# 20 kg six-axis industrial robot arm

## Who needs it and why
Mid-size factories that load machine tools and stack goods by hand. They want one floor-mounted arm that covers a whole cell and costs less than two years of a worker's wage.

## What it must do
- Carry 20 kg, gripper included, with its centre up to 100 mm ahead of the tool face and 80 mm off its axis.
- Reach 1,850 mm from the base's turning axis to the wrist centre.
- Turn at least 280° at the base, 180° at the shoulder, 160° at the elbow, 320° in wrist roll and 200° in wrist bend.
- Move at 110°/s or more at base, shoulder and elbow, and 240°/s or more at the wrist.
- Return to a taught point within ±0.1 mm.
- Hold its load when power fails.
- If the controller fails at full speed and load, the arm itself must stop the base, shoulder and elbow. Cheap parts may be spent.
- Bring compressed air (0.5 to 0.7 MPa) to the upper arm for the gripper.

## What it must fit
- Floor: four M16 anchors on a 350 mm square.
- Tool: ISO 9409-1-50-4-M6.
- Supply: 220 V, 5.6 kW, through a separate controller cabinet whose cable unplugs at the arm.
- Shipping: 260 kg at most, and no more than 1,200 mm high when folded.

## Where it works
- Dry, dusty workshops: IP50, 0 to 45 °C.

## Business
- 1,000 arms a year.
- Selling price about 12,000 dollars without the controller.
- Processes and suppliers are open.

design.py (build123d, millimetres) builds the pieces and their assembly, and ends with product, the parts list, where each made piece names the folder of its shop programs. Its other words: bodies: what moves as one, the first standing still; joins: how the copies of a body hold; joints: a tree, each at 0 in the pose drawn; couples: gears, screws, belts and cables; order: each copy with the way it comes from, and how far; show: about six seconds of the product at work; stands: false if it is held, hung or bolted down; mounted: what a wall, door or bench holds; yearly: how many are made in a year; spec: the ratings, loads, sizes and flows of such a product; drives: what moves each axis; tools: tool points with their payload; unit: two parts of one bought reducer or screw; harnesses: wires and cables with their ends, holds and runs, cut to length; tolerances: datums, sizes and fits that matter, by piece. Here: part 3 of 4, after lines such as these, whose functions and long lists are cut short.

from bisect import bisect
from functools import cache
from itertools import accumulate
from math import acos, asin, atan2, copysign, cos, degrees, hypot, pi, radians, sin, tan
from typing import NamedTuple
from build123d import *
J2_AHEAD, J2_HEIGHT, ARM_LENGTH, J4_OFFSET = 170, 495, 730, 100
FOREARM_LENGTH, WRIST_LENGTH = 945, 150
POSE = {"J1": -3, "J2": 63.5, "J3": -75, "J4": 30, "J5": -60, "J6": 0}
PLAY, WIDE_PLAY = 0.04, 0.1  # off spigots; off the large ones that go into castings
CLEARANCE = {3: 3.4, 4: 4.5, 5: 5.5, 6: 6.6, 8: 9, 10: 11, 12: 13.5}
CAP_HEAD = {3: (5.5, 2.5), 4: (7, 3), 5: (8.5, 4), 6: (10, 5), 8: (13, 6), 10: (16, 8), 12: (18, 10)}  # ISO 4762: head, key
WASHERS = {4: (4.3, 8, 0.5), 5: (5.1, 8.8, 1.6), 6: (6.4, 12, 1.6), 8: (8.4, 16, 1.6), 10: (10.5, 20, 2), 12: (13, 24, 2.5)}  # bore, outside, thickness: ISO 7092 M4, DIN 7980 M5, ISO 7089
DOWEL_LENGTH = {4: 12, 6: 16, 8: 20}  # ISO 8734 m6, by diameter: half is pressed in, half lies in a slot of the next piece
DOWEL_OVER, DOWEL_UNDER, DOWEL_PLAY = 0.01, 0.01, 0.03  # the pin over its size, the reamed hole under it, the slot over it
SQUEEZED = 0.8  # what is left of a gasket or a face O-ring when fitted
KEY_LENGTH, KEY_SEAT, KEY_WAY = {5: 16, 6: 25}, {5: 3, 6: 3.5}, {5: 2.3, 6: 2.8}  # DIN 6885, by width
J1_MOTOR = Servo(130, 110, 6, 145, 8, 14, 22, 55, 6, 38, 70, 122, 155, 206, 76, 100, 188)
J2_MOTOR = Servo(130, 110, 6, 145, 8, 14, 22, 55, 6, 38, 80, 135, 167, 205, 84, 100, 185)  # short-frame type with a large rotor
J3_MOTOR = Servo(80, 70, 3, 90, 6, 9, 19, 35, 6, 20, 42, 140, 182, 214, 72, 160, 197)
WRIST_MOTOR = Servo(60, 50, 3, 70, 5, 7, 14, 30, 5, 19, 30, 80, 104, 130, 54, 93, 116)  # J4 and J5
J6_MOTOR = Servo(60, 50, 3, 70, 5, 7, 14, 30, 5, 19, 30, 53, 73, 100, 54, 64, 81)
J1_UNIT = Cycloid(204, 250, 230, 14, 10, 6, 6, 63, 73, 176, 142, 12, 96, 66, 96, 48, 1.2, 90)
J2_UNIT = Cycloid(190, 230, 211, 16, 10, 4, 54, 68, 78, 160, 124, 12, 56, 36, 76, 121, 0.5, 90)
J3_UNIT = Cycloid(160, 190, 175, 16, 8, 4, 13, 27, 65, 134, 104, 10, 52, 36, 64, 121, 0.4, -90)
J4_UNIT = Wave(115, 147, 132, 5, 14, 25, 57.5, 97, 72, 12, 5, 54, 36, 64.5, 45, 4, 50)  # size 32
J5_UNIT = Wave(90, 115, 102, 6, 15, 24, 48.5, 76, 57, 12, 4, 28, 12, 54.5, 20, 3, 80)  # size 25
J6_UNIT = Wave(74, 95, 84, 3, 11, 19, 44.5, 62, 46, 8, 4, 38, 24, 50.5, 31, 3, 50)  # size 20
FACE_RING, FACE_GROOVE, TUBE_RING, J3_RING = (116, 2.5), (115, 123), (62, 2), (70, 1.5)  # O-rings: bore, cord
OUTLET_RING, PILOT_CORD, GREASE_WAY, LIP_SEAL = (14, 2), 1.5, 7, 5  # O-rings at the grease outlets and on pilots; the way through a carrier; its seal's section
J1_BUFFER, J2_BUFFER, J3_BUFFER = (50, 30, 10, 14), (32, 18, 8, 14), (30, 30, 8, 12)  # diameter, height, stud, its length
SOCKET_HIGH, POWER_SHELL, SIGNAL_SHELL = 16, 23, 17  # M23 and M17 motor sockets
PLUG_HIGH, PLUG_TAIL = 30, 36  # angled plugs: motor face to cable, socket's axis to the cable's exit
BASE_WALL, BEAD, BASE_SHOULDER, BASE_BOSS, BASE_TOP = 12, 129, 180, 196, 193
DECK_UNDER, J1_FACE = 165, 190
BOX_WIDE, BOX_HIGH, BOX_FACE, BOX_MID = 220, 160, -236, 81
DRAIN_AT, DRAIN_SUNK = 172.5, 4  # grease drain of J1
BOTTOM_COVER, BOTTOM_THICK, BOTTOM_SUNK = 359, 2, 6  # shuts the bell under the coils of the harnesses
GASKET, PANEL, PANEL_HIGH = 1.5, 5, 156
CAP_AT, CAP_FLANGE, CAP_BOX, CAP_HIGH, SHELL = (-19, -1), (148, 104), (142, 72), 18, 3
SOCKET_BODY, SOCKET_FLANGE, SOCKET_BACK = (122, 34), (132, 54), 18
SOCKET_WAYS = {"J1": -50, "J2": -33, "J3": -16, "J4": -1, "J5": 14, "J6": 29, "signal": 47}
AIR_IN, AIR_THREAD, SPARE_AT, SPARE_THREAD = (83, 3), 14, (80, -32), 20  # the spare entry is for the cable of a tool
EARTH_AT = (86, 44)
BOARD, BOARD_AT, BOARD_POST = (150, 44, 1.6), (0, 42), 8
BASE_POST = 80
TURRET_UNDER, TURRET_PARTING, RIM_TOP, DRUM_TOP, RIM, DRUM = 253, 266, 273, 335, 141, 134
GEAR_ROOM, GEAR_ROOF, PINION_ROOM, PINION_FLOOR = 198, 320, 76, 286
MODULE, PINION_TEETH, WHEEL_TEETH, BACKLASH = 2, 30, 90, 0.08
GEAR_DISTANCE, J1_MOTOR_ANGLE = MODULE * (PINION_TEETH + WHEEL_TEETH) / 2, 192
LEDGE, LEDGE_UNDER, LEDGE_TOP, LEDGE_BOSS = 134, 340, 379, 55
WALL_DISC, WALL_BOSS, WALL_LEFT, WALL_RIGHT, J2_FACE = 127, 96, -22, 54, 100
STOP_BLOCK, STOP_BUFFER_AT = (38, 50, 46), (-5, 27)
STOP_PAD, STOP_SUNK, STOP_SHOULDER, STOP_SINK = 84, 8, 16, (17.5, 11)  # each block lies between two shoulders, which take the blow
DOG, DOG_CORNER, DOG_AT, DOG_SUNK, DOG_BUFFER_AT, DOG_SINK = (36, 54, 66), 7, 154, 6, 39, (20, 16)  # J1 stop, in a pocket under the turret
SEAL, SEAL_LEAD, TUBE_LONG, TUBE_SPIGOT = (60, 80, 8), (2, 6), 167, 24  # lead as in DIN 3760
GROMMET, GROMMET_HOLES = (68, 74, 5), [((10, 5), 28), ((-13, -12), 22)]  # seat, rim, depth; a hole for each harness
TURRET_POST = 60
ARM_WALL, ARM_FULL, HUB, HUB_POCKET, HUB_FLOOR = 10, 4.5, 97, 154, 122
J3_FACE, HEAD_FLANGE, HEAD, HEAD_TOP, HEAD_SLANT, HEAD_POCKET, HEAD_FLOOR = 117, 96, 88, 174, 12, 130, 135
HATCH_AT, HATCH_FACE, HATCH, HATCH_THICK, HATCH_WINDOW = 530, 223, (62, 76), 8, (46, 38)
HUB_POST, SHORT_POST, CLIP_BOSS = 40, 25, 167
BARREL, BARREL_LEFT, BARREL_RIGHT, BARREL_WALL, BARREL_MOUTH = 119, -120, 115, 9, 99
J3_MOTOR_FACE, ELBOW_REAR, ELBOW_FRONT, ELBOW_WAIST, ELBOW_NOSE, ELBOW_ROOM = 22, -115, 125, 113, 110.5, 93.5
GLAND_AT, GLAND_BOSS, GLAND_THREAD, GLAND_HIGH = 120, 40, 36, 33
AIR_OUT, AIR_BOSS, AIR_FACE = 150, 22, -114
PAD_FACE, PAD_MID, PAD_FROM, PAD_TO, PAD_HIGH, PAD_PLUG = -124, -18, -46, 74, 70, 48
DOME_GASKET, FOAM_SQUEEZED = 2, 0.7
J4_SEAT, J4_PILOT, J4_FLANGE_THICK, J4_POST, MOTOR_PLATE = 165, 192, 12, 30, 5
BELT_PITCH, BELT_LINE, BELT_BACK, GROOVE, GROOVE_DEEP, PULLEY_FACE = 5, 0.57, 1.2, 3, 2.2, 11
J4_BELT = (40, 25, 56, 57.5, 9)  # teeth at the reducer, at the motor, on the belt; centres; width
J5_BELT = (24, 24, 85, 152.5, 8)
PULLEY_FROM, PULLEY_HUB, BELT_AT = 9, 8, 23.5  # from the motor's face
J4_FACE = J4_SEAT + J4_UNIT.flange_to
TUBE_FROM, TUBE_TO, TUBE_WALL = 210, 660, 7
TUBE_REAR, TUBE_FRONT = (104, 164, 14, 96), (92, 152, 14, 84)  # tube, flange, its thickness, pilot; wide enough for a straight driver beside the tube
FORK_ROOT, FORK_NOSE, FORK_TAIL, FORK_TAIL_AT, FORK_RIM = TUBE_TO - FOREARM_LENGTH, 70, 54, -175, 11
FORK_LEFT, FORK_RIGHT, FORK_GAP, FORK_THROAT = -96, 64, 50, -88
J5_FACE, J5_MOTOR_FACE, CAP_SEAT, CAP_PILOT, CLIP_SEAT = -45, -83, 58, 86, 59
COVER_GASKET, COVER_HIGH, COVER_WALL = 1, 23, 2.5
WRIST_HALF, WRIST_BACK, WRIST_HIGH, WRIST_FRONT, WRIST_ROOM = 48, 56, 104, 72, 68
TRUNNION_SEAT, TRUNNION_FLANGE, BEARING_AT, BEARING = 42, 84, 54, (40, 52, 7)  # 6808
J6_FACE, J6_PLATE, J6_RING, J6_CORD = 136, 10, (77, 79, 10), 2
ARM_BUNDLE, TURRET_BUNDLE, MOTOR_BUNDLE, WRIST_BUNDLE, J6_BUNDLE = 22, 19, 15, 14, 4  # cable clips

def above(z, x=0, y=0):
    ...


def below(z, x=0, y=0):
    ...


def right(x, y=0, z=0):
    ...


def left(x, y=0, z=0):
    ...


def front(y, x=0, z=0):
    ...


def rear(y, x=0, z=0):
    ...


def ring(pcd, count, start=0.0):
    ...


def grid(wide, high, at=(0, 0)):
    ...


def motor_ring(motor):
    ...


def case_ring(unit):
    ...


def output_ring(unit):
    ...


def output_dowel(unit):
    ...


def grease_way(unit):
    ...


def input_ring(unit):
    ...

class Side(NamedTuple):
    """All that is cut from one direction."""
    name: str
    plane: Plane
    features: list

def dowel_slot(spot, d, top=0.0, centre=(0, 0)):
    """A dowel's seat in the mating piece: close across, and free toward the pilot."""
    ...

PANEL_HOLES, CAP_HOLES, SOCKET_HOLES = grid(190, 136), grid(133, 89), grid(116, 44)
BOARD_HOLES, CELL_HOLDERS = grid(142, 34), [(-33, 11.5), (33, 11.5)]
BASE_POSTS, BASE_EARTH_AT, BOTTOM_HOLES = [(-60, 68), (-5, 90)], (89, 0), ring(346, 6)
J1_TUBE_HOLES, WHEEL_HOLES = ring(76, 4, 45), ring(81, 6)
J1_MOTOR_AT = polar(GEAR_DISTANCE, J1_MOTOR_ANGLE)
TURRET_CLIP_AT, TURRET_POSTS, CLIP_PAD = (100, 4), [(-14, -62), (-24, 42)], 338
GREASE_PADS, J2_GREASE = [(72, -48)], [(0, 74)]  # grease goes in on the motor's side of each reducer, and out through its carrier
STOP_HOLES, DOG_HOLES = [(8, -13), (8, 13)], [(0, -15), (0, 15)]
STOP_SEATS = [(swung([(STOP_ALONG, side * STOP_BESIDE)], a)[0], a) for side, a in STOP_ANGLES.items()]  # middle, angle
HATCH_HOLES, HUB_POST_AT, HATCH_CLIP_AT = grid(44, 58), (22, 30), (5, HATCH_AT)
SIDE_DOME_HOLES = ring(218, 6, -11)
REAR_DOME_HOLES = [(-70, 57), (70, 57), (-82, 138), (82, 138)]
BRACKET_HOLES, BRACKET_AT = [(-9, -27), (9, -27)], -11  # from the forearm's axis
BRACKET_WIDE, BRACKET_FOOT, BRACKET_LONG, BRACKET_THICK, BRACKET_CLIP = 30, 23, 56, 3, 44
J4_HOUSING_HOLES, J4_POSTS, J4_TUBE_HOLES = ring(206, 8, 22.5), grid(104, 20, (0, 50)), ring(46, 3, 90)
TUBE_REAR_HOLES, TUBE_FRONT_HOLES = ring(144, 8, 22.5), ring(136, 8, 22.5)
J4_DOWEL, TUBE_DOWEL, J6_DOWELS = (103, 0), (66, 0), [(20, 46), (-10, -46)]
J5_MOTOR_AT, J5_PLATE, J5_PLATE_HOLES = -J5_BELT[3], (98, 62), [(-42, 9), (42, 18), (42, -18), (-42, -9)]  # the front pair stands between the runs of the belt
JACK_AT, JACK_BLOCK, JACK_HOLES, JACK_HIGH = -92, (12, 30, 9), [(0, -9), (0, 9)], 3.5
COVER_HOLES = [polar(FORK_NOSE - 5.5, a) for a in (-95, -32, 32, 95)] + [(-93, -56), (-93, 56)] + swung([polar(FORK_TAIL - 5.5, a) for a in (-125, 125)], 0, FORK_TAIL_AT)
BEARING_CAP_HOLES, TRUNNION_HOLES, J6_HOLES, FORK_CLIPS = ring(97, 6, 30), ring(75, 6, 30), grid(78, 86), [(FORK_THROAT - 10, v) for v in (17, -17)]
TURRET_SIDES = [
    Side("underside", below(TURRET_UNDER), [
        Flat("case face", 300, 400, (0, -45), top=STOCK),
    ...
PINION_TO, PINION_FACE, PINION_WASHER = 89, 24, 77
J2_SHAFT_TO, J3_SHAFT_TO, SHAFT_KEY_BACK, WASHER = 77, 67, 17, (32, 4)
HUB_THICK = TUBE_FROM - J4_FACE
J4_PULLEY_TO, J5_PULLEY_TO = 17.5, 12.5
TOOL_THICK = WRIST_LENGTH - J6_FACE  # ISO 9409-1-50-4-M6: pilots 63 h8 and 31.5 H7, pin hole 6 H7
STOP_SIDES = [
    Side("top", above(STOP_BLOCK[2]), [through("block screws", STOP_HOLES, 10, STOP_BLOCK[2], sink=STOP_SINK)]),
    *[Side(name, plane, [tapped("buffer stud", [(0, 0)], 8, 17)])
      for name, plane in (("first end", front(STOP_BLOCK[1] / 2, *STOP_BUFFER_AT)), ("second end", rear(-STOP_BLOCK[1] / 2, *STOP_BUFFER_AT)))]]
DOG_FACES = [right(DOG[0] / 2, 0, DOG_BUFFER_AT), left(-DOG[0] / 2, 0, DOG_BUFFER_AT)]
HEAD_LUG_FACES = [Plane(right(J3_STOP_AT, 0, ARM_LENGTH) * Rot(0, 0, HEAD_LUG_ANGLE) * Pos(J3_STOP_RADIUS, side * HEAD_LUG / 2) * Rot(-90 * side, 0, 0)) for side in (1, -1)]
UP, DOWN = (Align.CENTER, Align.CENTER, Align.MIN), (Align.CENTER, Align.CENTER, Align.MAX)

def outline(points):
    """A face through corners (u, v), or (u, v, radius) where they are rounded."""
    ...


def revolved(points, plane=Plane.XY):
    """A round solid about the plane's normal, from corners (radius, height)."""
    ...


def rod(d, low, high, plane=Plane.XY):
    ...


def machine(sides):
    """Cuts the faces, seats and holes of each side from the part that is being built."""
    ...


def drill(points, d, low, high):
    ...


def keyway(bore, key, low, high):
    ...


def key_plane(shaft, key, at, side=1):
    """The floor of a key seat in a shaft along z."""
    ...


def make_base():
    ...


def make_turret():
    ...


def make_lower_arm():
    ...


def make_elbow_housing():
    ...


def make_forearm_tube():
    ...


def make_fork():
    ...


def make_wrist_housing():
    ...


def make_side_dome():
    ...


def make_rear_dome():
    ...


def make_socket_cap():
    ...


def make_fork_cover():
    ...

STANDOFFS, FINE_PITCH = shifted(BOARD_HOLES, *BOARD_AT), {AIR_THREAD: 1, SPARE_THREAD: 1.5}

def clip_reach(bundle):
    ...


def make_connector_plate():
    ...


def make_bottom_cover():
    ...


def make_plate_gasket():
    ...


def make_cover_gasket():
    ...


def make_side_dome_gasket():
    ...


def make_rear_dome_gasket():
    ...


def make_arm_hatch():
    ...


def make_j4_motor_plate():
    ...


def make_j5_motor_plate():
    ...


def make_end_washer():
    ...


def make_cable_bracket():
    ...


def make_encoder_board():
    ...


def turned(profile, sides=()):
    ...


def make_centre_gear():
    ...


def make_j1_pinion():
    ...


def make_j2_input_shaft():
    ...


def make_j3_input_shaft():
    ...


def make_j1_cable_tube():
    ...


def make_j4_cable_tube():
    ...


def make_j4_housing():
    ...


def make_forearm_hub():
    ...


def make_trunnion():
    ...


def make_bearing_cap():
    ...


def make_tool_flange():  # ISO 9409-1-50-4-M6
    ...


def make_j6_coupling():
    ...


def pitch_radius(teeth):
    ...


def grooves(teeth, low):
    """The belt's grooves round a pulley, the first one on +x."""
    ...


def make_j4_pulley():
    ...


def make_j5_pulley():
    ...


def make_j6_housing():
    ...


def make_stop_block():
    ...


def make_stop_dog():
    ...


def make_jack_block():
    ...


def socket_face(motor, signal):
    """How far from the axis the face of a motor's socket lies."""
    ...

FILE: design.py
def motor_socket(motor, signal):  # the small motors have their sockets on short leads
    plane = right(socket_face(motor, signal), 0, -(motor.signal_at if signal else motor.power_at))
    shell = SIGNAL_SHELL if signal else POWER_SHELL
    with BuildPart() as socket:
        with BuildSketch(plane):
            RectangleRounded(*((shell + 13, shell + 13) if motor.frame > 100 else (18, 12)), 3)
        extrude(amount=-12 if signal else -6)
        if motor.frame > 100:
            add(rod(shell, 0, SOCKET_HIGH, plane))
            add([rod(5, 0, 2.5, Plane(plane * Pos(u, v))) for u, v in grid(shell + 6, shell + 6)])
    return socket.part


def motor_section(motor):
    """The finned square body, relieved along its corners for the flange screws."""
    side = motor.frame - (8 if motor.frame > 100 else 0)
    with BuildSketch() as body:
        Rectangle(side, side)
        with PolarLocations(motor.pcd / 2 + 10, 4, 45):
            SlotCenterToCenter(20, CAP_HEAD[motor.screw][0] * 1.5, mode=Mode.SUBTRACT)
        with PolarLocations(side / 2, 4):
            with Locations((0, -0.22 * side), (0, 0.22 * side)):
                Rectangle(side / 40, side / 30, mode=Mode.SUBTRACT)
    return body.sketch


@cache
def make_stator(motor):
    with BuildPart() as stator:
        with BuildSketch():
            Rectangle(motor.frame, motor.frame)
            Circle(motor.pcd / 2 + motor.screw * (1.3 if motor.frame > 70 else 0.9), mode=Mode.INTERSECT)
        extrude(amount=-motor.flange)
        extrude(motor_section(motor), -motor.stator_end)
        add(turned([(0, 0), ((motor.pilot - PLAY) / 2, 0), ((motor.pilot - PLAY) / 2, motor.pilot_high, 0.5), (0, motor.pilot_high)]))
        if motor.power_at < motor.stator_end:
            add(motor_socket(motor, False))
        drill(motor_ring(motor), CLEARANCE[motor.screw], -motor.flange, 0)
        drill([(0, 0)], motor.rotor + 1, 4 - motor.stator_end, -motor.flange - 8)
        drill([(0, 0)], motor.shaft + 3.1, -motor.stator_end, motor.pilot_high)
    return stator.part


@cache
def make_rotor(motor):
    shaft, journal, core, shoulder = (motor.shaft - PLAY / 2) / 2, motor.shaft / 2 + 1.5, motor.rotor / 2, motor.pilot_high + 2
    with BuildPart() as rotor:
        add(turned([(0, -motor.brake_end - 8), (journal, -motor.brake_end - 8), (journal, 4.5 - motor.stator_end), (core, 4.5 - motor.stator_end), (core, -motor.flange - 8.5),
                    (journal, -motor.flange - 8.5), (journal, shoulder), (shaft, shoulder), (shaft, motor.shaft_long, 0.5), (0, motor.shaft_long)]))
        with BuildSketch(key_plane(motor.shaft, motor.key, motor.key_at)):
            SlotOverall(KEY_LENGTH[motor.key], motor.key)
        extrude(amount=motor.key, mode=Mode.SUBTRACT)
        if motor.frame > 70:
            drill([(0, 0)], 6, motor.shaft_long - 16, motor.shaft_long)
    return rotor.part


@cache
def make_brake(motor):
    with BuildPart() as brake:
        extrude(above(-motor.stator_end) * motor_section(motor), motor.stator_end - motor.brake_end)
        if motor.power_at > motor.stator_end:
            add(motor_socket(motor, False))
        drill([(0, 0)], motor.shaft + 3.1, -motor.brake_end, 0)
    return brake.part


@cache
def make_encoder(motor):
    with BuildPart() as encoder:
        add(revolved([(0, -motor.length), (motor.cap / 2, -motor.length, 3), (motor.cap / 2, -motor.brake_end), (0, -motor.brake_end)]))
        if motor.frame > 100:  # cooling flutes
            drill(ring(motor.cap, 24, 7.5)[2:-2], 4, -motor.length, -motor.brake_end - 5)
        add(motor_socket(motor, True))
        drill([(0, 0)], motor.shaft + 4, -motor.brake_end - 9, 0)
    return encoder.part


@cache
def make_motor_plug(shell):
    r = shell / 2
    with BuildPart() as plug:
        add(turned([(r, 6), (r + 2.5, 6, 0.5), (r + 2.5, 19, 0.5), (r + 1, 19), (r + 1, PLUG_HIGH + r, 2), (r - 3, PLUG_HIGH + r), (r - 3, PLUG_HIGH + r + 1.5, 0.5), (0, PLUG_HIGH + r + 1.5),
                    (0, SOCKET_HIGH), (r, SOCKET_HIGH)]))
        add(rod(shell - 4, 0, PLUG_TAIL, right(0, 0, PLUG_HIGH)))
        with BuildSketch(right(PLUG_TAIL - 10, 0, PLUG_HIGH)):
            RegularPolygon(r - 1.5, 6, major_radius=False)
        extrude(amount=7)
    return plug.part


# ---- Reducers: the output face lies on z = 0, the input side is up
def bearing_spans(unit):
    return (12, 24), (unit.length - 14, unit.length - 2)


def make_cycloid_case(unit):
    body, race, groove = (unit.body - WIDE_PLAY) / 2, unit.carrier / 2, unit.length - 5
    (_, b), (c, _) = bearing_spans(unit)
    with BuildPart() as case:
        add(turned([(race + 5, unit.case_from), (body, unit.case_from), (body, groove - 1.7), (body - 2, groove - 1.7), (body - 2, groove + 1.7), (body, groove + 1.7), (body, unit.length, 1),
                    (race + 5, unit.length), (race + 5, c), (race + 0.3, c), (race + 0.3, b), (race + 5, b)]))
        add(turned([(body - 3, unit.flange_from), (unit.flange / 2, unit.flange_from, 0.8), (unit.flange / 2, unit.flange_to, 0.8), (body - 3, unit.flange_to)]))
        drill(case_ring(unit), CLEARANCE[unit.screw], unit.flange_from, unit.flange_to)
    return case.part


def make_main_bearing(unit):  # both rings and the balls as one ring that goes with the case
    race = unit.carrier / 2
    return turned([(race - 8, 0, 0.5), (race + 5, 0, 0.5), (race + 5, 12, 0.5), (race - 8, 12, 0.5)])


def make_output_seal(unit):  # lip seal between case and carrier, open toward the bearing
    lip, out, top = (unit.carrier - WIDE_PLAY) / 2, unit.carrier / 2 + LIP_SEAL, bearing_spans(unit)[0][0] - 0.5
    low = top - LIP_SEAL
    return turned([(lip + 1, low), (out, low, 0.4), (out, top), (out - 1.5, top), (out - 1.5, low + 1.5), (lip + 2, low + 1.5), (lip + 1.8, top - 0.3), (lip + 0.8, top - 0.3), (lip, top - 1.4)])


def make_cycloid_carrier(unit):
    race, journal, bore = (unit.carrier - WIDE_PLAY) / 2, unit.carrier / 2 - 8.03, unit.crank / 2 + 0.05
    (a, b), (c, d) = bearing_spans(unit)
    way = unit.bore / 2 if unit is J1_UNIT else 0
    with BuildPart() as carrier:
        add(turned([(way, 0), (race, 0, 0.8), (race, a - 0.1), (journal, a - 0.1), (journal, b + 0.1), (race, b + 0.1), (race, c - 0.1), (journal, c - 0.1), (journal, d), (bore, d),
                    (bore, c), (bore + 7, c), (bore + 7, b + 4), (bore, b + 4), (bore, 6), (way, 6)]))
        drill(output_ring(unit), unit.out_screw, 0, 2.2 * unit.out_screw)
        drill([grease_way(unit)], GREASE_WAY, 0, unit.length)
        machine([Side("output face", below(0), [dowel_slot(output_dowel(unit), 8)])])
    return carrier.part


def make_cycloid_crank(unit):  # the discs and pins between crank, case and carrier are left out
    (_, b), (c, _) = bearing_spans(unit)
    middle = (b + 4 + c) / 2
    with BuildPart() as crank:
        add(rod(unit.crank - PLAY, 8, unit.crank_to))
        add([rod(unit.crank + 10, b + 4.2, middle, above(0, unit.throw)), rod(unit.crank + 10, middle, c - 0.2, above(0, -unit.throw))])  # eccentrics of the two discs
        drill([(0, 0)], unit.bore, 0, unit.crank_to)
        if unit is J1_UNIT:
            drill(WHEEL_HOLES, 6, unit.crank_to - 13, unit.crank_to)
        else:
            keyway(unit.bore, 6, 0, unit.crank_to)
    return crank.part


def make_wave_housing(unit):
    body, race = (unit.body - PLAY) / 2, unit.output / 2 + 0.1
    with BuildPart() as housing:
        add(turned([(race, 5), (body, 5, 0.8), (body, unit.flange_from), (unit.flange / 2, unit.flange_from, 0.5), (unit.flange / 2, unit.flange_to, 0.5), (body, unit.flange_to), (body, unit.length, 0.8),
                    (unit.shaft / 2 + 0.05, unit.length), (unit.shaft / 2 + 0.05, unit.length - 6), (race - 3, unit.length - 6), (race - 3, unit.length - 17), (race, unit.length - 17),
                    (race, 14.1), (race + 3.1, 11), (race, 7.9)]))
        drill(case_ring(unit), CLEARANCE[unit.screw], unit.flange_from, unit.flange_to)
    return housing.part


def make_wave_output(unit):
    race, bore = (unit.output - PLAY) / 2, unit.shaft / 2 + 0.3
    with BuildPart() as output:  # inner ring of the crossed roller bearing, with the flexspline
        add(turned([(bore, 0), (race, 0, 0.5), (race, 8), (race + 3, 11), (race, 14), (race, 17), (race - 3.2, 17), (race - 3.2, unit.length - 7), (race - 4.2, unit.length - 7), (race - 4.2, 18), (bore, 18)]))
        drill(output_ring(unit), unit.out_screw, 0, 2.2 * unit.out_screw)
        machine([Side("output face", below(0), [dowel_slot(output_dowel(unit), 4)])])
    return output.part


def make_wave_generator(unit):
    shaft, cam = (unit.shaft - PLAY) / 2, unit.output / 2 - 4.6
    with BuildPart() as generator:
        add(turned([(unit.bore / 2, 1), (shaft, 1), (shaft, unit.length - 16), (cam, unit.length - 16), (cam, unit.length - 6.2), (shaft, unit.length - 6.2), (shaft, unit.shaft_to, 0.4), (unit.bore / 2, unit.shaft_to, 0.4)]))
        drill(input_ring(unit), unit.in_screw, unit.shaft_to - 9, unit.shaft_to)
    return generator.part


# ---- Other bought parts
@cache
def make_motor_pulley(teeth):
    tip, low = pitch_radius(teeth) - BELT_LINE, BELT_AT - PULLEY_FACE / 2
    with BuildPart() as pulley:
        add(turned([(7, PULLEY_FROM, 0.4), (14, PULLEY_FROM, 0.4), (14, low - 1), (tip + 2.5, low - 1), (tip + 2.5, low), (tip, low), (tip, low + PULLEY_FACE), (tip + 2.5, low + PULLEY_FACE),
                    (tip + 2.5, low + PULLEY_FACE + 1), (7, low + PULLEY_FACE + 1)]))
        add(grooves(teeth, low), mode=Mode.SUBTRACT)
        keyway(WRIST_MOTOR.shaft, WRIST_MOTOR.key, 0, 40)
        add(rod(4, 0, 15, left(0, 0, PULLEY_FROM + PULLEY_HUB / 2)), mode=Mode.SUBTRACT)
    return pulley.part


def belt_path(belt):
    """Pitch radii, the lean of the straight runs, and their length."""
    r1, r2 = pitch_radius(belt[0]), pitch_radius(belt[1])
    lean = asin((r1 - r2) / belt[3])
    return r1, r2, lean, belt[3] * cos(lean)


def make_belt(belt):
    """The reducer's pulley stands at the origin and the motor's on +x; a tooth lies on -x."""
    _, _, teeth, centres, wide = belt
    r1, r2, lean, run = belt_path(belt)
    wrap = r1 * (pi / 2 + lean)
    half = wrap + run + r2 * (pi / 2 - lean)

    def at(s, h):
        s = (s + half) % (2 * half) - half
        side, s = copysign(1, s), abs(s)
        if s < wrap:
            return -(r1 + h) * cos(s / r1), side * (r1 + h) * sin(s / r1)
        if s < wrap + run:
            return (r1 + h) * sin(lean) + (s - wrap) * cos(lean), side * ((r1 + h) * cos(lean) - (s - wrap) * sin(lean))
        return centres + (r2 + h) * cos((half - s) / r2), side * (r2 + h) * sin((half - s) / r2)

    tooth = [(-1.45, 0), (-1.2, 1.4), (-0.5, 2), (0.5, 2), (1.2, 1.4), (1.45, 0)]
    with BuildPart() as loop:
        with BuildLine() as back:
            ThreePointArc(at(-wrap, BELT_BACK), at(0, BELT_BACK), at(wrap, BELT_BACK))
            ThreePointArc(at(wrap + run, BELT_BACK), (centres + r2 + BELT_BACK, 0), at(-wrap - run, BELT_BACK))
            for side in (1, -1):
                Line(at(side * wrap, BELT_BACK), at(side * (wrap + run), BELT_BACK))
        inside = Wire.make_polygon([at(2 * half * k / teeth + u, -BELT_LINE - deep) for k in range(teeth) for u, deep in tooth])
        extrude(Face(back.wire(), [inside]), wide / 2, both=True)
    return loop.part


def hexagon_socket(key, top, deep):
    with BuildPart() as socket:
        with BuildSketch(above(top)):
            RegularPolygon(key / 2, 6, major_radius=False)
        extrude(amount=-deep)
    return socket.part


@cache
def make_cap_screw(d, length):  # ISO 4762
    head, key = CAP_HEAD[d]
    with BuildPart() as screw:
        add(turned([(0, -length), (d / 2, -length, min(0.12 * d, 0.6)), (d / 2, 0), (head / 2, 0), (head / 2, d, d / 10), (0, d)]))
        add(hexagon_socket(key, d, 0.55 * d), mode=Mode.SUBTRACT)
    return screw.part


@cache
def make_button_screw(d, length):  # ISO 7380
    head, key = {3: (5.7, 2), 4: (7.6, 2.5), 5: (9.5, 3), 6: (10.5, 4)}[d]
    with BuildPart() as screw:
        add(turned([(0, -length), (d / 2, -length, min(0.12 * d, 0.6)), (d / 2, 0), (head / 2, 0), (head / 2, 0.08 * d), (0.45 * head, 0.22 * d), (0.24 * head, 0.55 * d), (0, 0.55 * d)]))
        add(hexagon_socket(key, 0.55 * d, 0.35 * d), mode=Mode.SUBTRACT)
    return screw.part


@cache
def make_set_screw(d, length):  # ISO 4026, and the DIN 906 plug
    with BuildPart() as screw:
        add(turned([(0, -length), (d / 2, -length, 0.12 * d), (d / 2, 0), (0, 0)]))
        add(hexagon_socket(d / 2, 0, 0.45 * d), mode=Mode.SUBTRACT)
    return screw.part


@cache
def make_flange_nut(d):  # DIN 6923
    flats, flange = {5: (8, 11.8), 6: (10, 14.2)}[d]
    with BuildPart() as nut:
        add(hexagon_socket(flats, d, d))
        Cylinder(flange / 2, 1, align=UP)
        Hole(d / 2)
    return nut.part


@cache
def make_washer(d):
    bore, outside, thick = WASHERS[d]
    return turned([(bore / 2, 0), (outside / 2, 0), (outside / 2, thick), (bore / 2, thick)])


def make_standoff():  # hexagon standoff M3, male and female
    with BuildPart() as post:
        add(hexagon_socket(5.5, BOARD_POST, BOARD_POST))
        add(rod(3, -PANEL, 0))
        drill([(0, 0)], 3, BOARD_POST - 6, BOARD_POST)
    return post.part


@cache
def make_dowel(d):  # ISO 8734, about its middle
    r, half = (d + DOWEL_OVER) / 2, DOWEL_LENGTH[d] / 2
    return turned([(0, -half), (r, -half, d / 8), (r, half, d / 8), (0, half)])


@cache
def make_post(length):  # hexagon standoff M6, male and female
    with BuildPart() as post:
        add(hexagon_socket(10, length, length))
        add(rod(6, -8, 0))
        drill([(0, 0)], 6, length - 13, length)
    return post.part


@cache
def make_key(wide):  # DIN 6885 A
    with BuildPart() as key:
        with BuildSketch():
            SlotOverall(KEY_LENGTH[wide], wide)
        extrude(amount=wide)
    return key.part


@cache
def make_o_ring(bore, cord=2.5):
    with BuildPart() as seal:
        Torus((bore + cord) / 2, cord / 2)
    return seal.part


def make_wrist_ring():  # a round O-ring, as it lies in its nearly square groove
    with BuildPart() as seal:
        with BuildLine() as track:
            FilletPolyline(*grid(*J6_RING[:2]), radius=J6_RING[2], close=True)
        with BuildSketch(rear(0, J6_RING[0] / 2)):
            Circle(J6_CORD / 2)
        sweep(path=track.wire())
    return seal.part


def make_grommet():  # split, so that it goes round the harnesses
    seat, rim, deep = GROMMET
    with BuildPart() as grommet:
        add(turned([(0, 0), (seat / 2 - 3, 0), (seat / 2 - 3, -deep), (seat / 2 + 0.2, -deep, 1), (seat / 2 + 0.2, 0), (rim / 2, 0), (rim / 2, 4, 1.5), (seat / 2 - 3, 4), (seat / 2 - 5, 2), (0, 2)]))
        for spot, d in GROMMET_HOLES:
            drill([spot], d, 0, 4)
    return grommet.part


def make_blanking_plug():
    with BuildPart() as plug:
        add(turned([(0, -8), (SPARE_THREAD / 2, -8, 1), (SPARE_THREAD / 2, 0), (16, 0), (16, 9, 1.5), (0, 9)]))
        drill(ring(35, 8), 6, 2, 9)
    return plug.part


def make_shaft_seal():
    r, out, wide = SEAL[0] / 2, SEAL[1] / 2, SEAL[2]
    return turned([(r + 2, 0), (out, 0, 0.6), (out, wide, 0.6), (out - 2.5, wide), (out - 2.5, 2.2), (r + 2.6, 2.2), (r + 2.8, wide - 0.5), (r + 1.8, wide - 0.5), (r, wide - 2.2), (r + 1.6, 2.2)])


def make_bearing_outer():
    return turned([(23.2, 0), (BEARING[1] / 2, 0, 0.3), (BEARING[1] / 2, BEARING[2], 0.3), (23.2, BEARING[2])])


def make_bearing_inner():
    return turned([(BEARING[0] / 2, 0, 0.3), (23.15, 0), (23.15, BEARING[2]), (BEARING[0] / 2, BEARING[2], 0.3)])


@cache
def make_buffer(d, high, stud, long):
    return revolved([(0, -long), (stud / 2, -long), (stud / 2, 0), (d / 2, 0), (d / 2, high, 2.5), (0, high)])


@cache
def make_clip(bundle):  # rubber-lined P-clip; its screw stands at the origin, the bundle runs along y
    eye = rear(0, clip_reach(bundle), bundle / 2 + 2)
    with BuildPart() as clip:
        extrude(outline([(-7, -7, 5), (clip_reach(bundle), -7), (clip_reach(bundle), 7), (-7, 7, 5)]), 2)
        add(rod(bundle + 3.8, -7, 7, eye))
        add(rod(bundle - 0.2, -7, 7, eye), mode=Mode.SUBTRACT)
        drill([(0, 0)], 6.4, 0, 2)
    return clip.part


def make_gland():
    with BuildPart() as gland:
        add(revolved([(0, -15), (GLAND_THREAD / 2, -15), (GLAND_THREAD / 2, 9), (20, 9), (20, GLAND_HIGH, 6), (0, GLAND_HIGH)]))
        add([hexagon_socket(41, 7, 7), hexagon_socket(41, 24, 13)])
        drill([(0, 0)], ARM_BUNDLE, -15, GLAND_HIGH)
    return gland.part


@cache
def make_air_fitting():  # bulkhead push-in union
    with BuildPart() as fitting:
        add(turned([(0, -22), (AIR_THREAD / 2, -22, 0.6), (AIR_THREAD / 2, 9), (5, 9), (5, 11), (6.5, 11), (6.5, 13), (0, 13)]))
        add(hexagon_socket(19, 6, 6))
        drill([(0, 0)], 6, -22, 13)
    return fitting.part


def make_socket():  # modular multipole insert in its bulkhead frame
    with BuildPart() as socket:
        with BuildSketch():
            RectangleRounded(*SOCKET_FLANGE, 4)
        extrude(amount=4)
        with BuildSketch(above(-SOCKET_BACK)):
            RectangleRounded(*SOCKET_BODY, 3)
        extrude(amount=SOCKET_BACK + 13)
        with Locations([(u, 0, 13) for u in SOCKET_WAYS.values()]):
            Box(13, 26, 9, align=DOWN, mode=Mode.SUBTRACT)
        drill(SOCKET_HOLES, CLEARANCE[4], 0, 4)
    return socket.part


# ---- Where the links and drives stand
HOME = Location()
TURRET = Rot(0, 0, POSE["J1"])
ARM = TURRET * Pos(0, J2_AHEAD, J2_HEIGHT) * Rot(POSE["J2"], 0, 0)
ELBOW = ARM * Pos(0, 0, ARM_LENGTH) * Rot(POSE["J3"], 0, 0)
FOREARM = ELBOW * Pos(0, 0, J4_OFFSET) * Rot(0, POSE["J4"], 0)
FORK = FOREARM * Pos(0, FOREARM_LENGTH, 0)
WRIST = FORK * Rot(POSE["J5"], 0, 0)
FLANGE = WRIST * Rot(0, POSE["J6"], 0)
OVER = Rot(180, 0, 0)


def on(link, plane, turn=0.0):
    return link * plane.location * Rot(0, 0, turn)


def spots(place, points, high=0.0, flip=False):
    return [place * Pos(u, v, high) * (OVER if flip else HOME) for u, v in points]


M1, M2 = on(TURRET, below(LEDGE_TOP, *J1_MOTOR_AT), 90), on(TURRET, right(WALL_LEFT, J2_AHEAD, J2_HEIGHT), -90)
M3, M6 = on(ELBOW, right(J3_MOTOR_FACE), 90), on(WRIST, front(WRIST_FRONT))
M4 = on(ELBOW, front(ELBOW_FRONT - J4_POST - MOTOR_PLATE, 0, J4_OFFSET + J4_BELT[3]), 180)
M5 = on(FORK, left(J5_MOTOR_FACE, J5_MOTOR_AT), 180)
ROTOR1, ROTOR4, ROTOR5 = M1 * Rot(0, 0, -90 - J1_MOTOR_ANGLE + 180 / PINION_TEETH), M4 * Rot(0, 0, 90), M5 * Rot(0, 0, 180 / J5_BELT[1])
CASE1, CASE2, CASE3 = on(TURRET, above(J1_FACE)), on(TURRET, left(J2_FACE, J2_AHEAD, J2_HEIGHT)), on(ELBOW, left(J3_FACE))
OUT1, OUT2, OUT3 = on(HOME, above(J1_FACE)), on(ARM, left(J2_FACE)), on(ARM, left(J3_FACE, 0, ARM_LENGTH))
CASE4, CASE5, CASE6 = on(ELBOW, rear(J4_FACE, 0, J4_OFFSET)), on(FORK, left(J5_FACE)), on(WRIST, rear(J6_FACE))
OUT4, OUT5, OUT6 = on(FOREARM, rear(J4_FACE)), on(WRIST, left(J5_FACE)), on(FLANGE, rear(J6_FACE))
GEAR, HUB_AT, TOOL = CASE1 * Pos(0, 0, J1_UNIT.crank_to), OUT4 * OVER, OUT6 * OVER
PULLEY4, PULLEY5, COUPLING_AT = CASE4 * Pos(0, 0, J4_UNIT.shaft_to), CASE5 * Pos(0, 0, J5_UNIT.shaft_to), CASE6 * Pos(0, 0, J6_UNIT.shaft_to) * OVER
PANEL_AT = on(HOME, rear(BOX_FACE - SQUEEZED * GASKET, 0, BOX_MID))
SOCKET, EARTH = PANEL_AT * Pos(*CAP_AT, PANEL), PANEL_AT * Pos(*EARTH_AT)
PCB = PANEL_AT * Pos(*BOARD_AT, -BOARD_POST) * Rot(0, 180, 0)
AIR = [PANEL_AT * Pos(*AIR_IN, PANEL), on(ELBOW, left(AIR_FACE, 0, AIR_OUT))]
STOPS = [on(TURRET, right(WALL_RIGHT - STOP_SUNK, J2_AHEAD + y, J2_HEIGHT + z), a) for (y, z), a in STOP_SEATS]
DOG_ON = on(TURRET, below(TURRET_UNDER + DOG_SUNK, 0, DOG_AT))
HATCH_ON, GLAND = on(ARM, right(HATCH_FACE, 0, HATCH_AT)), on(ELBOW, right(BARREL_RIGHT, 0, GLAND_AT))
NOSE, DECK = on(ELBOW, front(ELBOW_FRONT, 0, J4_OFFSET)), on(HOME, below(DECK_UNDER))
BASE_EARTH, BOTTOM = DECK * Pos(*BASE_EARTH_AT), on(HOME, below(BOTTOM_SUNK))
BRACKETS = [on(ELBOW, rear(ELBOW_REAR - BRACKET_THICK, 0, J4_OFFSET)) * Rot(0, 180, 0), on(FORK, rear(FORK_ROOT - 4))]
SIDE_DOME_ON, REAR_DOME_ON = (on(ELBOW, face.offset(FOAM_SQUEEZED * DOME_GASKET)) for face in (left(BARREL_LEFT), rear(ELBOW_REAR)))
TUBE_ENDS = [on(FOREARM, front(TUBE_FROM)), on(FOREARM, rear(TUBE_TO))]
COVERS = [on(FORK, left(FORK_LEFT)), on(FORK, right(FORK_RIGHT))]
JACK, CAP_ON, TRUNNION_ON = on(FORK, left(J5_MOTOR_FACE, JACK_AT)), on(FORK, right(CAP_SEAT)), on(WRIST, right(TRUNNION_SEAT))
OUTLETS = [OUT2 * Pos(*grease_way(J2_UNIT)) * OVER, OUT3 * Pos(*grease_way(J3_UNIT)) * OVER]
GREASE_PLUGS = [*spots(TURRET, GREASE_PADS, CLIP_PAD), on(HOME, front(BEAD - DRAIN_SUNK, 0, DRAIN_AT)),  # inlet and outlet of J1, J2 and J3
                *spots(on(TURRET, TURRET_SIDES[3].plane), J2_GREASE), OUTLETS[0] * Pos(0, 0, HUB_FLOOR - J2_FACE),
                on(ELBOW, rear(PAD_FACE, PAD_PLUG, PAD_MID)), OUTLETS[1] * Pos(0, 0, HEAD_FLOOR - J3_FACE)]
PILOT_RINGS = {  # name: place, bore
    "Forearm O-ring": (TUBE_ENDS[0], TUBE_REAR[3]), "Fork O-ring": (TUBE_ENDS[1], TUBE_FRONT[3]),
    "J5 reducer O-ring": (CASE5 * Pos(0, 0, J5_UNIT.flange_from) * OVER, J5_UNIT.body), "Bearing cap O-ring": (CAP_ON * OVER, CAP_PILOT)}
DOWEL_SIZES = {"Carrier dowel": 8, "Flange dowel": 6, "Wrist dowel": 4}
DOWELS = {  # copy: place, and what it is pressed into
    "Carrier dowel-1": (OUT1 * Pos(*output_dowel(J1_UNIT)), "Base-1"),
    "Carrier dowel-2": (OUT2 * Pos(*output_dowel(J2_UNIT)), "Lower arm-1"),
    "Carrier dowel-3": (OUT3 * Pos(*output_dowel(J3_UNIT)), "Lower arm-1"),
    "Flange dowel-1": (NOSE * Pos(*J4_DOWEL), "Elbow housing-1"),
    "Flange dowel-2": (TUBE_ENDS[0] * Pos(*TUBE_DOWEL), "Forearm hub-1"),
    "Flange dowel-3": (TUBE_ENDS[1] * Pos(*TUBE_DOWEL), "Fork-1"),
    "Wrist dowel-1": (OUT4 * Pos(*output_dowel(J4_UNIT)), "Forearm hub-1"),
    "Wrist dowel-2": (OUT5 * Pos(*output_dowel(J5_UNIT)), "Wrist housing-1"),
    "Wrist dowel-3": (M6 * Pos(*J6_DOWELS[0]), "Wrist housing-1"),
    "Wrist dowel-4": (M6 * Pos(*J6_DOWELS[1]), "Wrist housing-1"),
    "Wrist dowel-5": (OUT6 * Pos(*output_dowel(J6_UNIT)), "Tool flange-1")}
POSTS = {"base": spots(DECK, BASE_POSTS), "turret": spots(TURRET, TURRET_POSTS, CLIP_PAD),
         "loop": on(TURRET, above(CLIP_PAD, *TURRET_CLIP_AT)), "hub": on(ARM, right(HUB_FLOOR, *HUB_POST_AT))}
CLIPS = {  # copy: place, bundle
    "Turret harness clip-1": (POSTS["base"][0] * Pos(0, 0, BASE_POST) * Rot(0, 0, 160), TURRET_BUNDLE),
    "Turret harness clip-2": (POSTS["turret"][0] * Pos(0, 0, TURRET_POST) * Rot(0, 0, 155), TURRET_BUNDLE),
    "Motor cable clip-1": (POSTS["turret"][1] * Pos(0, 0, TURRET_POST) * Rot(0, 0, 215), MOTOR_BUNDLE),
    "Arm harness clip-1": (POSTS["base"][1] * Pos(0, 0, BASE_POST) * Rot(0, 0, 160), ARM_BUNDLE),
    "Arm harness clip-2": (POSTS["loop"] * Pos(0, 0, SHORT_POST) * Rot(0, 0, 110), ARM_BUNDLE),
    "Arm harness clip-3": (POSTS["hub"] * Pos(0, 0, HUB_POST) * Rot(0, 0, 180), ARM_BUNDLE),
    "Arm harness clip-4": (on(ARM, right(CLIP_BOSS, *HATCH_CLIP_AT), 180), ARM_BUNDLE),
    **{f"Wrist cable clip-{k + 1}": (on(place, front(BRACKET_AT, clip_reach(WRIST_BUNDLE), BRACKET_CLIP), 180), WRIST_BUNDLE) for k, place in enumerate(BRACKETS)},
    **{f"J6 wire clip-{k + 1}": (on(FORK, right(CLIP_SEAT, u, v), -copysign(90, v)), J6_BUNDLE) for k, (u, v) in enumerate(FORK_CLIPS)}}


def socket_on(place, motor, signal, turn=0.0):
    return on(place, right(socket_face(motor, signal), 0, -(motor.signal_at if signal else motor.power_at)), turn)


POWER_PLUGS = [socket_on(M1, J1_MOTOR, False, 90), socket_on(M2, J2_MOTOR, False, 165)]
SIGNAL_PLUGS = [socket_on(M1, J1_MOTOR, True, 45), socket_on(M2, J2_MOTOR, True, 165)]


def clips(name):
    return [place * make_clip(bundle) for copy, (place, bundle) in CLIPS.items() if copy.startswith(name)]


def dowels(name):
    return [place * make_dowel(DOWEL_SIZES[name]) for copy, (place, _) in DOWELS.items() if copy.startswith(name)]


def washers(place, points, high, d, flip=False):
    return [p * make_washer(d) for p in spots(place, points, high, flip)]

def flange_screws(place, motor, length):
    return [p * make_cap_screw(motor.screw, length) for p in spots(place, motor_ring(motor), -motor.flange, True)]


def screws(place, points, high, d, length, flip=False):
    return [p * make_cap_screw(d, length) for p in spots(place, points, high, flip)]


def buttons(place, points, high, d, length):
    return [p * make_button_screw(d, length) for p in spots(place, points, high)]


def face_ring(place, bore, cord):
    """An O-ring on the floor of its groove, which is sunk along the place's z."""
    return place * Pos(0, 0, (SQUEEZED - 0.5) * cord) * make_o_ring(bore, cord)


def motor_key(place, motor):
    return on(place, key_plane(motor.shaft, motor.key, motor.key_at)) * make_key(motor.key)


if __name__ == "__main__":
    shaft_ends = [ROTOR1 * Pos(0, 0, PINION_WASHER), M2 * Pos(0, 0, J2_SHAFT_TO), M3 * Pos(0, 0, J3_SHAFT_TO)]
    washer, block, bracket, cover, gasket, standoff = make_end_washer(), make_stop_block(), make_cable_bracket(), make_fork_cover(), make_cover_gasket(), make_standoff()
    assembly = Compound(children=[
        HOME * make_base(),  # Base-1
        TURRET * make_turret(),  # Turret-1
        ARM * make_lower_arm(),  # Lower arm-1
        ELBOW * make_elbow_housing(),  # Elbow housing-1
        SIDE_DOME_ON * make_side_dome(),  # Side dome-1
        REAR_DOME_ON * make_rear_dome(),  # Rear dome-1
        NOSE * make_j4_housing(),  # J4 housing-1
        HUB_AT * make_forearm_hub(),  # Forearm hub-1
        FOREARM * make_forearm_tube(),  # Forearm tube-1
        FORK * make_fork(),  # Fork-1
        WRIST * make_wrist_housing(),  # Wrist housing-1
        M6 * make_j6_housing(),  # J6 housing-1
        TOOL * make_tool_flange(),  # Tool flange-1

        PANEL_AT * make_connector_plate(),  # Connector plate-1
        PANEL_AT * Pos(0, 0, -SQUEEZED * GASKET) * make_plate_gasket(),  # Plate gasket-1
        *buttons(PANEL_AT, PANEL_HOLES, PANEL, 6, 16),  # Plate screw
        SOCKET * make_socket(),  # Multipole socket-1
        *buttons(SOCKET, SOCKET_HOLES, 4, 4, 8),  # Socket screw
        SOCKET * make_socket_cap(),  # Socket cap-1
        *buttons(SOCKET, CAP_HOLES, SHELL, 5, 8),  # Socket cap screw
        *[p * standoff for p in spots(PANEL_AT, STANDOFFS, 0, True)],  # Board standoff
        PCB * make_encoder_board(),  # Encoder board-1
        *buttons(PCB, BOARD_HOLES, BOARD[2], 3, 6),  # Board screw
        EARTH * Pos(0, 0, PANEL) * make_button_screw(5, 12),  # Earth stud-1
        EARTH * Pos(0, 0, -1) * OVER * make_flange_nut(5),  # Earth nut-1
        BASE_EARTH * Pos(0, 0, 1) * make_washer(5),  # Earth spring washer-1
        BASE_EARTH * Pos(0, 0, 1 + WASHERS[5][2]) * make_cap_screw(5, 12),  # Base earth screw-1
        *[p * make_air_fitting() for p in AIR],  # Air fitting
        PANEL_AT * Pos(*SPARE_AT, PANEL) * make_blanking_plug(),  # Blanking plug-1
        BOTTOM * make_bottom_cover(),  # Bottom cover-1
        *buttons(BOTTOM, BOTTOM_HOLES, BOTTOM_THICK, 5, 8),  # Bottom cover screw

        CASE1 * make_cycloid_case(J1_UNIT),  # J1 reducer case-1
        OUT1 * make_cycloid_carrier(J1_UNIT),  # J1 reducer carrier-1
        CASE1 * make_cycloid_crank(J1_UNIT),  # J1 reducer crank-1
        *[CASE1 * Pos(0, 0, z) * make_main_bearing(J1_UNIT) for z, _ in bearing_spans(J1_UNIT)],  # J1 main bearing
        CASE1 * make_output_seal(J1_UNIT),  # J1 output seal-1
        CASE1 * Pos(0, 0, J1_UNIT.length - 5) * make_o_ring(J1_UNIT.body - 4),  # J1 case O-ring-1
        *screws(DECK, output_ring(J1_UNIT), 0, 12, 45),  # J1 carrier screw
        *screws(CASE1, case_ring(J1_UNIT), J1_UNIT.flange_from, 10, 75, True),  # J1 case screw
        face_ring(OUT1 * OVER, *FACE_RING),  # J1 carrier O-ring-1
        face_ring(DECK * OVER, *TUBE_RING),  # J1 tube O-ring-1
        DECK * OVER * make_j1_cable_tube(),  # J1 cable tube-1
        *screws(DECK, J1_TUBE_HOLES, 5, 5, 12),  # J1 tube screw
        on(TURRET, below(GEAR_ROOF + SEAL[2] + 1)) * make_shaft_seal(),  # J1 shaft seal-1
        on(TURRET, above(DRUM_TOP)) * make_grommet(),  # Dust grommet-1
        GEAR * make_centre_gear(),  # Centre gear-1
        *screws(GEAR, WHEEL_HOLES, 14, 6, 25),  # Centre gear screw
        ROTOR1 * make_j1_pinion(),  # J1 pinion-1
        M1 * make_stator(J1_MOTOR),  # J1 motor stator-1
        ROTOR1 * make_rotor(J1_MOTOR),  # J1 motor rotor-1
        M1 * make_brake(J1_MOTOR),  # J1 motor brake-1
        M1 * make_encoder(J1_MOTOR),  # J1 motor encoder-1
        motor_key(ROTOR1, J1_MOTOR),  # J1 key-1
        *flange_screws(M1, J1_MOTOR, 30),  # J1 motor screw

        CASE2 * make_cycloid_case(J2_UNIT),  # J2 reducer case-1
        OUT2 * make_cycloid_carrier(J2_UNIT),  # J2 reducer carrier-1
        CASE2 * Rot(0, 0, -90) * make_cycloid_crank(J2_UNIT),  # J2 reducer crank-1
        *[CASE2 * Pos(0, 0, z) * make_main_bearing(J2_UNIT) for z, _ in bearing_spans(J2_UNIT)],  # J2 main bearing
        CASE2 * make_output_seal(J2_UNIT),  # J2 output seal-1
        CASE2 * Pos(0, 0, J2_UNIT.length - 5) * make_o_ring(J2_UNIT.body - 4),  # J2 case O-ring-1
        *washers(OUT2, output_ring(J2_UNIT), J2_FACE - HUB_FLOOR, 12, True),  # J2 carrier washer
        *screws(OUT2, output_ring(J2_UNIT), J2_FACE - HUB_FLOOR - WASHERS[12][2], 12, 45, True),  # J2 carrier screw
        *screws(CASE2, case_ring(J2_UNIT), J2_UNIT.flange_from, 10, 30, True),  # J2 case screw
        M2 * make_j2_input_shaft(),  # J2 input shaft-1
        M2 * make_stator(J2_MOTOR),  # J2 motor stator-1
        M2 * make_rotor(J2_MOTOR),  # J2 motor rotor-1
        M2 * make_brake(J2_MOTOR),  # J2 motor brake-1
        M2 * make_encoder(J2_MOTOR),  # J2 motor encoder-1
        motor_key(M2, J2_MOTOR),  # J2 key-1
        on(M2, key_plane(J2_UNIT.bore, 6, J2_SHAFT_TO - SHAFT_KEY_BACK, -1)) * make_key(6),  # J2 key-2
        *flange_screws(M2, J2_MOTOR, 30),  # J2 motor screw
        *[face_ring(p, *FACE_RING) for p in (M1, M2)],  # Motor O-ring
        *[p * make_motor_plug(POWER_SHELL) for p in POWER_PLUGS],  # Power plug
        *[p * make_motor_plug(SIGNAL_SHELL) for p in SIGNAL_PLUGS],  # Signal plug
        *[p * block for p in STOPS],  # Stop block
        *[s for p in STOPS for s in screws(p, STOP_HOLES, STOP_BLOCK[2] - STOP_SINK[1], 10, 50)],  # Stop block screw
        *[on(p, side.plane) * make_buffer(*J2_BUFFER) for p in STOPS for side in STOP_SIDES[1:]],  # J2 stop buffer
        DOG_ON * make_stop_dog(),  # Stop dog-1
        *screws(DOG_ON, DOG_HOLES, DOG[2] - DOG_SINK[1], 12, 70),  # Stop dog screw
        *[on(DOG_ON, face) * make_buffer(*J1_BUFFER) for face in DOG_FACES],  # J1 stop buffer
        HATCH_ON * make_arm_hatch(),  # Arm hatch-1
        *screws(HATCH_ON, HATCH_HOLES, HATCH_THICK, 5, 16),  # Hatch screw

        CASE3 * make_cycloid_case(J3_UNIT),  # J3 reducer case-1
        OUT3 * make_cycloid_carrier(J3_UNIT),  # J3 reducer carrier-1
        CASE3 * Rot(0, 0, 90) * make_cycloid_crank(J3_UNIT),  # J3 reducer crank-1
        *[CASE3 * Pos(0, 0, z) * make_main_bearing(J3_UNIT) for z, _ in bearing_spans(J3_UNIT)],  # J3 main bearing
        CASE3 * make_output_seal(J3_UNIT),  # J3 output seal-1
        CASE3 * Pos(0, 0, J3_UNIT.length - 5) * make_o_ring(J3_UNIT.body - 4),  # J3 case O-ring-1
        *washers(OUT3, output_ring(J3_UNIT), J3_FACE - HEAD_FLOOR, 10, True),  # J3 carrier washer
        *screws(OUT3, output_ring(J3_UNIT), J3_FACE - HEAD_FLOOR - WASHERS[10][2], 10, 35, True),  # J3 carrier screw
        *screws(CASE3, case_ring(J3_UNIT), J3_UNIT.flange_from, 8, 30, True),  # J3 case screw
        M3 * make_j3_input_shaft(),  # J3 input shaft-1
        M3 * make_stator(J3_MOTOR),  # J3 motor stator-1
        M3 * make_rotor(J3_MOTOR),  # J3 motor rotor-1
        M3 * make_brake(J3_MOTOR),  # J3 motor brake-1
        M3 * make_encoder(J3_MOTOR),  # J3 motor encoder-1
        motor_key(M3, J3_MOTOR),  # J3 key-1
        on(M3, key_plane(J3_UNIT.bore, 6, J3_SHAFT_TO - SHAFT_KEY_BACK, -1)) * make_key(6),  # J3 key-2
        face_ring(M3, *J3_RING),  # J3 motor O-ring-1
        *flange_screws(M3, J3_MOTOR, 20),  # J3 motor screw
        *[p * washer for p in shaft_ends],  # End washer
        *[p * Pos(0, 0, WASHER[1]) * make_cap_screw(6, 40) for p in shaft_ends[:2]],  # Shaft screw
        shaft_ends[2] * Pos(0, 0, WASHER[1]) * make_cap_screw(6, 50),  # J3 shaft screw-1
        *[on(ARM, face) * make_buffer(*J3_BUFFER) for face in HEAD_LUG_FACES],  # J3 stop buffer
        *[p * make_set_screw(10, 8) for p in GREASE_PLUGS],  # Grease plug
        *[face_ring(p, *OUTLET_RING) for p in OUTLETS],  # Outlet O-ring
        GLAND * make_gland(),  # Cable gland-1
        SIDE_DOME_ON * Pos(0, 0, -FOAM_SQUEEZED * DOME_GASKET) * make_side_dome_gasket(),  # Side dome gasket-1
        REAR_DOME_ON * Pos(0, 0, -FOAM_SQUEEZED * DOME_GASKET) * make_rear_dome_gasket(),  # Rear dome gasket-1
        *washers(SIDE_DOME_ON, SIDE_DOME_HOLES, SHELL, 5),  # Side dome spring washer
        *washers(REAR_DOME_ON, REAR_DOME_HOLES, SHELL, 5),  # Rear dome spring washer
        *screws(SIDE_DOME_ON, SIDE_DOME_HOLES, SHELL + WASHERS[5][2], 5, 16),  # Side dome screw
        *screws(REAR_DOME_ON, REAR_DOME_HOLES, SHELL + WASHERS[5][2], 5, 16),  # Rear dome screw

        *screws(NOSE, J4_HOUSING_HOLES, J4_FLANGE_THICK, 6, 25),  # J4 housing screw
        CASE4 * make_wave_housing(J4_UNIT),  # J4 reducer housing-1
        OUT4 * make_wave_output(J4_UNIT),  # J4 reducer output-1
        CASE4 * make_wave_generator(J4_UNIT),  # J4 wave generator-1
        *screws(CASE4, case_ring(J4_UNIT), J4_UNIT.flange_from, 5, 20, True),  # J4 reducer screw
        *screws(HUB_AT, output_ring(J4_UNIT), HUB_THICK - 8, 5, 20),  # J4 output screw
        HUB_AT * Pos(0, 0, HUB_THICK + 4) * OVER * make_j4_cable_tube(),  # J4 cable tube-1
        *screws(HUB_AT, J4_TUBE_HOLES, HUB_THICK + 7, 4, 12),  # J4 tube screw, thread lock
        PULLEY4 * make_j4_pulley(),  # J4 pulley-1
        *screws(PULLEY4, input_ring(J4_UNIT), J4_PULLEY_TO, 4, 25),  # J4 pulley screw
        ROTOR4 * Pos(-J4_BELT[3], 0, BELT_AT) * make_belt(J4_BELT),  # J4 belt-1
        ROTOR4 * make_motor_pulley(J4_BELT[1]),  # J4 motor pulley-1
        *[p * make_post(J4_POST) for p in spots(NOSE * OVER, J4_POSTS)],  # J4 motor post
        NOSE * OVER * Pos(0, 0, J4_POST) * make_j4_motor_plate(),  # J4 motor plate-1
        *screws(NOSE * OVER, J4_POSTS, J4_POST + MOTOR_PLATE, 6, 16),  # J4 plate screw
        M4 * make_stator(WRIST_MOTOR),  # J4 motor stator-1
        ROTOR4 * make_rotor(WRIST_MOTOR),  # J4 motor rotor-1
        M4 * make_brake(WRIST_MOTOR),  # J4 motor brake-1
        M4 * make_encoder(WRIST_MOTOR),  # J4 motor encoder-1
        motor_key(ROTOR4, WRIST_MOTOR),  # J4 key-1
        *flange_screws(M4, WRIST_MOTOR, 12),  # J4 motor screw
        *washers(TUBE_ENDS[0], TUBE_REAR_HOLES, TUBE_REAR[2], 8),  # Forearm washer
        *screws(TUBE_ENDS[0], TUBE_REAR_HOLES, TUBE_REAR[2] + WASHERS[8][2], 8, 35),  # Forearm screw
        *washers(TUBE_ENDS[1], TUBE_FRONT_HOLES, TUBE_FRONT[2], 6),  # Fork washer
        *screws(TUBE_ENDS[1], TUBE_FRONT_HOLES, TUBE_FRONT[2] + WASHERS[6][2], 6, 30),  # Fork screw
        face_ring(*PILOT_RINGS["Forearm O-ring"], PILOT_CORD),  # Forearm O-ring-1
        face_ring(*PILOT_RINGS["Fork O-ring"], PILOT_CORD),  # Fork O-ring-1
        face_ring(*PILOT_RINGS["J5 reducer O-ring"], PILOT_CORD),  # J5 reducer O-ring-1
        face_ring(*PILOT_RINGS["Bearing cap O-ring"], PILOT_CORD),  # Bearing cap O-ring-1
        M6 * Pos(0, 0, (0.5 - SQUEEZED) * J6_CORD) * make_wrist_ring(),  # J6 housing O-ring-1
        *dowels("Carrier dowel"),  # Carrier dowel
        *dowels("Flange dowel"),  # Flange dowel
        *dowels("Wrist dowel"),  # Wrist dowel

        CASE5 * make_wave_housing(J5_UNIT),  # J5 reducer housing-1
        OUT5 * make_wave_output(J5_UNIT),  # J5 reducer output-1
        CASE5 * make_wave_generator(J5_UNIT),  # J5 wave generator-1
        *screws(CASE5, case_ring(J5_UNIT), J5_UNIT.flange_to, 6, 18),  # J5 reducer screw
        *washers(OUT5, output_ring(J5_UNIT), -9, 4, True),  # J5 output washer
        *screws(OUT5, output_ring(J5_UNIT), -9 - WASHERS[4][2], 4, 16, True),  # J5 output screw
        PULLEY5 * make_j5_pulley(),  # J5 pulley-1
        *screws(PULLEY5, input_ring(J5_UNIT), J5_PULLEY_TO, 3, 20),  # J5 pulley screw
        M5 * Pos(-J5_BELT[3], 0, BELT_AT) * make_belt(J5_BELT),  # J5 belt-1
        ROTOR5 * make_motor_pulley(J5_BELT[1]),  # J5 motor pulley-1
        *[on(p, left(-13, 0, PULLEY_FROM + PULLEY_HUB / 2)) * make_set_screw(4, 6) for p in (ROTOR4, ROTOR5)],  # Pulley set screw
        M5 * make_j5_motor_plate(),  # J5 motor plate-1
        *washers(M5, J5_PLATE_HOLES, MOTOR_PLATE, 4),  # J5 plate washer
        *screws(M5, J5_PLATE_HOLES, MOTOR_PLATE + WASHERS[4][2], 4, 12),  # J5 plate screw
        JACK * make_jack_block(),  # Jack block-1
        *screws(JACK, JACK_HOLES, JACK_BLOCK[2], 4, 16),  # Jack block screw
        on(JACK, right(J5_MOTOR_AT + J5_PLATE[0] / 2 - JACK_AT + 20, 0, JACK_HIGH)) * make_set_screw(4, 20),  # Belt tension screw-1
        M5 * make_stator(WRIST_MOTOR),  # J5 motor stator-1
        ROTOR5 * make_rotor(WRIST_MOTOR),  # J5 motor rotor-1
        M5 * make_brake(WRIST_MOTOR),  # J5 motor brake-1
        M5 * make_encoder(WRIST_MOTOR),  # J5 motor encoder-1
        motor_key(ROTOR5, WRIST_MOTOR),  # J5 key-1
        *flange_screws(M5, WRIST_MOTOR, 12),  # J5 motor screw
        TRUNNION_ON * make_trunnion(),  # Trunnion-1
        *screws(TRUNNION_ON, TRUNNION_HOLES, 6, 4, 12),  # Trunnion screw
        on(WRIST, right(BEARING_AT)) * make_bearing_inner(),  # J5 bearing inner ring-1
        on(FORK, right(BEARING_AT)) * make_bearing_outer(),  # J5 bearing outer ring-1
        CAP_ON * make_bearing_cap(),  # Bearing cap-1
        *screws(CAP_ON, BEARING_CAP_HOLES, 5, 4, 12),  # Bearing cap screw
        *[p * gasket for p in COVERS],  # Cover gasket
        *[p * Pos(0, 0, SQUEEZED * COVER_GASKET) * cover for p in COVERS],  # Fork cover
        *[s for p in COVERS for s in screws(p, COVER_HOLES, SQUEEZED * COVER_GASKET + COVER_WALL, 4, 10)],  # Fork cover screw

        *screws(M6, J6_HOLES, J6_PLATE, 5, 20),  # J6 housing screw
        CASE6 * make_wave_housing(J6_UNIT),  # J6 reducer housing-1
        OUT6 * make_wave_output(J6_UNIT),  # J6 reducer output-1
        CASE6 * make_wave_generator(J6_UNIT),  # J6 wave generator-1
        *screws(CASE6, case_ring(J6_UNIT), J6_UNIT.flange_from, 3, 16, True),  # J6 reducer screw
        *screws(TOOL, output_ring(J6_UNIT), TOOL_THICK - 5, 4, 16),  # J6 output screw
        COUPLING_AT * make_j6_coupling(),  # J6 coupling-1
        *screws(COUPLING_AT, input_ring(J6_UNIT), -4, 3, 10, True),  # J6 coupling screw
        M6 * make_stator(J6_MOTOR),  # J6 motor stator-1
        M6 * make_rotor(J6_MOTOR),  # J6 motor rotor-1
        M6 * make_brake(J6_MOTOR),  # J6 motor brake-1
        M6 * make_encoder(J6_MOTOR),  # J6 motor encoder-1
        motor_key(M6, J6_MOTOR),  # J6 key-1
        *flange_screws(M6, J6_MOTOR, 16),  # J6 motor screw

        *[p * make_post(BASE_POST) for p in POSTS["base"]],  # Base post
        *[p * make_post(TURRET_POST) for p in POSTS["turret"]],  # Turret post
        POSTS["hub"] * make_post(HUB_POST),  # Hub post-1
        POSTS["loop"] * make_post(SHORT_POST),  # Short post-1
        *[p * bracket for p in BRACKETS],  # Cable bracket
        *screws(BRACKETS[0], BRACKET_HOLES, 0, 5, 12, True) + screws(BRACKETS[1], BRACKET_HOLES, BRACKET_THICK, 5, 12),  # Bracket screw, thread lock
        *clips("Turret harness clip"),  # Turret harness clip
        *clips("Motor cable clip"),  # Motor cable clip
        *clips("Arm harness clip"),  # Arm harness clip
        *clips("Wrist cable clip"),  # Wrist cable clip
        *clips("J6 wire clip"),  # J6 wire clip
        *[place * Pos(0, 0, 2) * make_button_screw(6, 12) for place, _ in CLIPS.values()],  # Clip screw
        *[CLIPS[f"Wrist cable clip-{k}"][0] * Pos(0, 0, -BRACKET_THICK) * OVER * make_flange_nut(6) for k in (1, 2)],  # Clip nut
    ])


# ---- The list of pieces
RED, BLACK = "#d6202f paint", "black paint"


def made(name, material, finish):
    return {name: {"folder": name.lower().replace(" ", "_"), "material": material, "finish": finish}}


def bought(name, sold_as, material, finish, grams, threads=()):
    return {name: {"bought": sold_as, "material": material, "finish": finish, "grams": grams, "threads": list(threads)}}
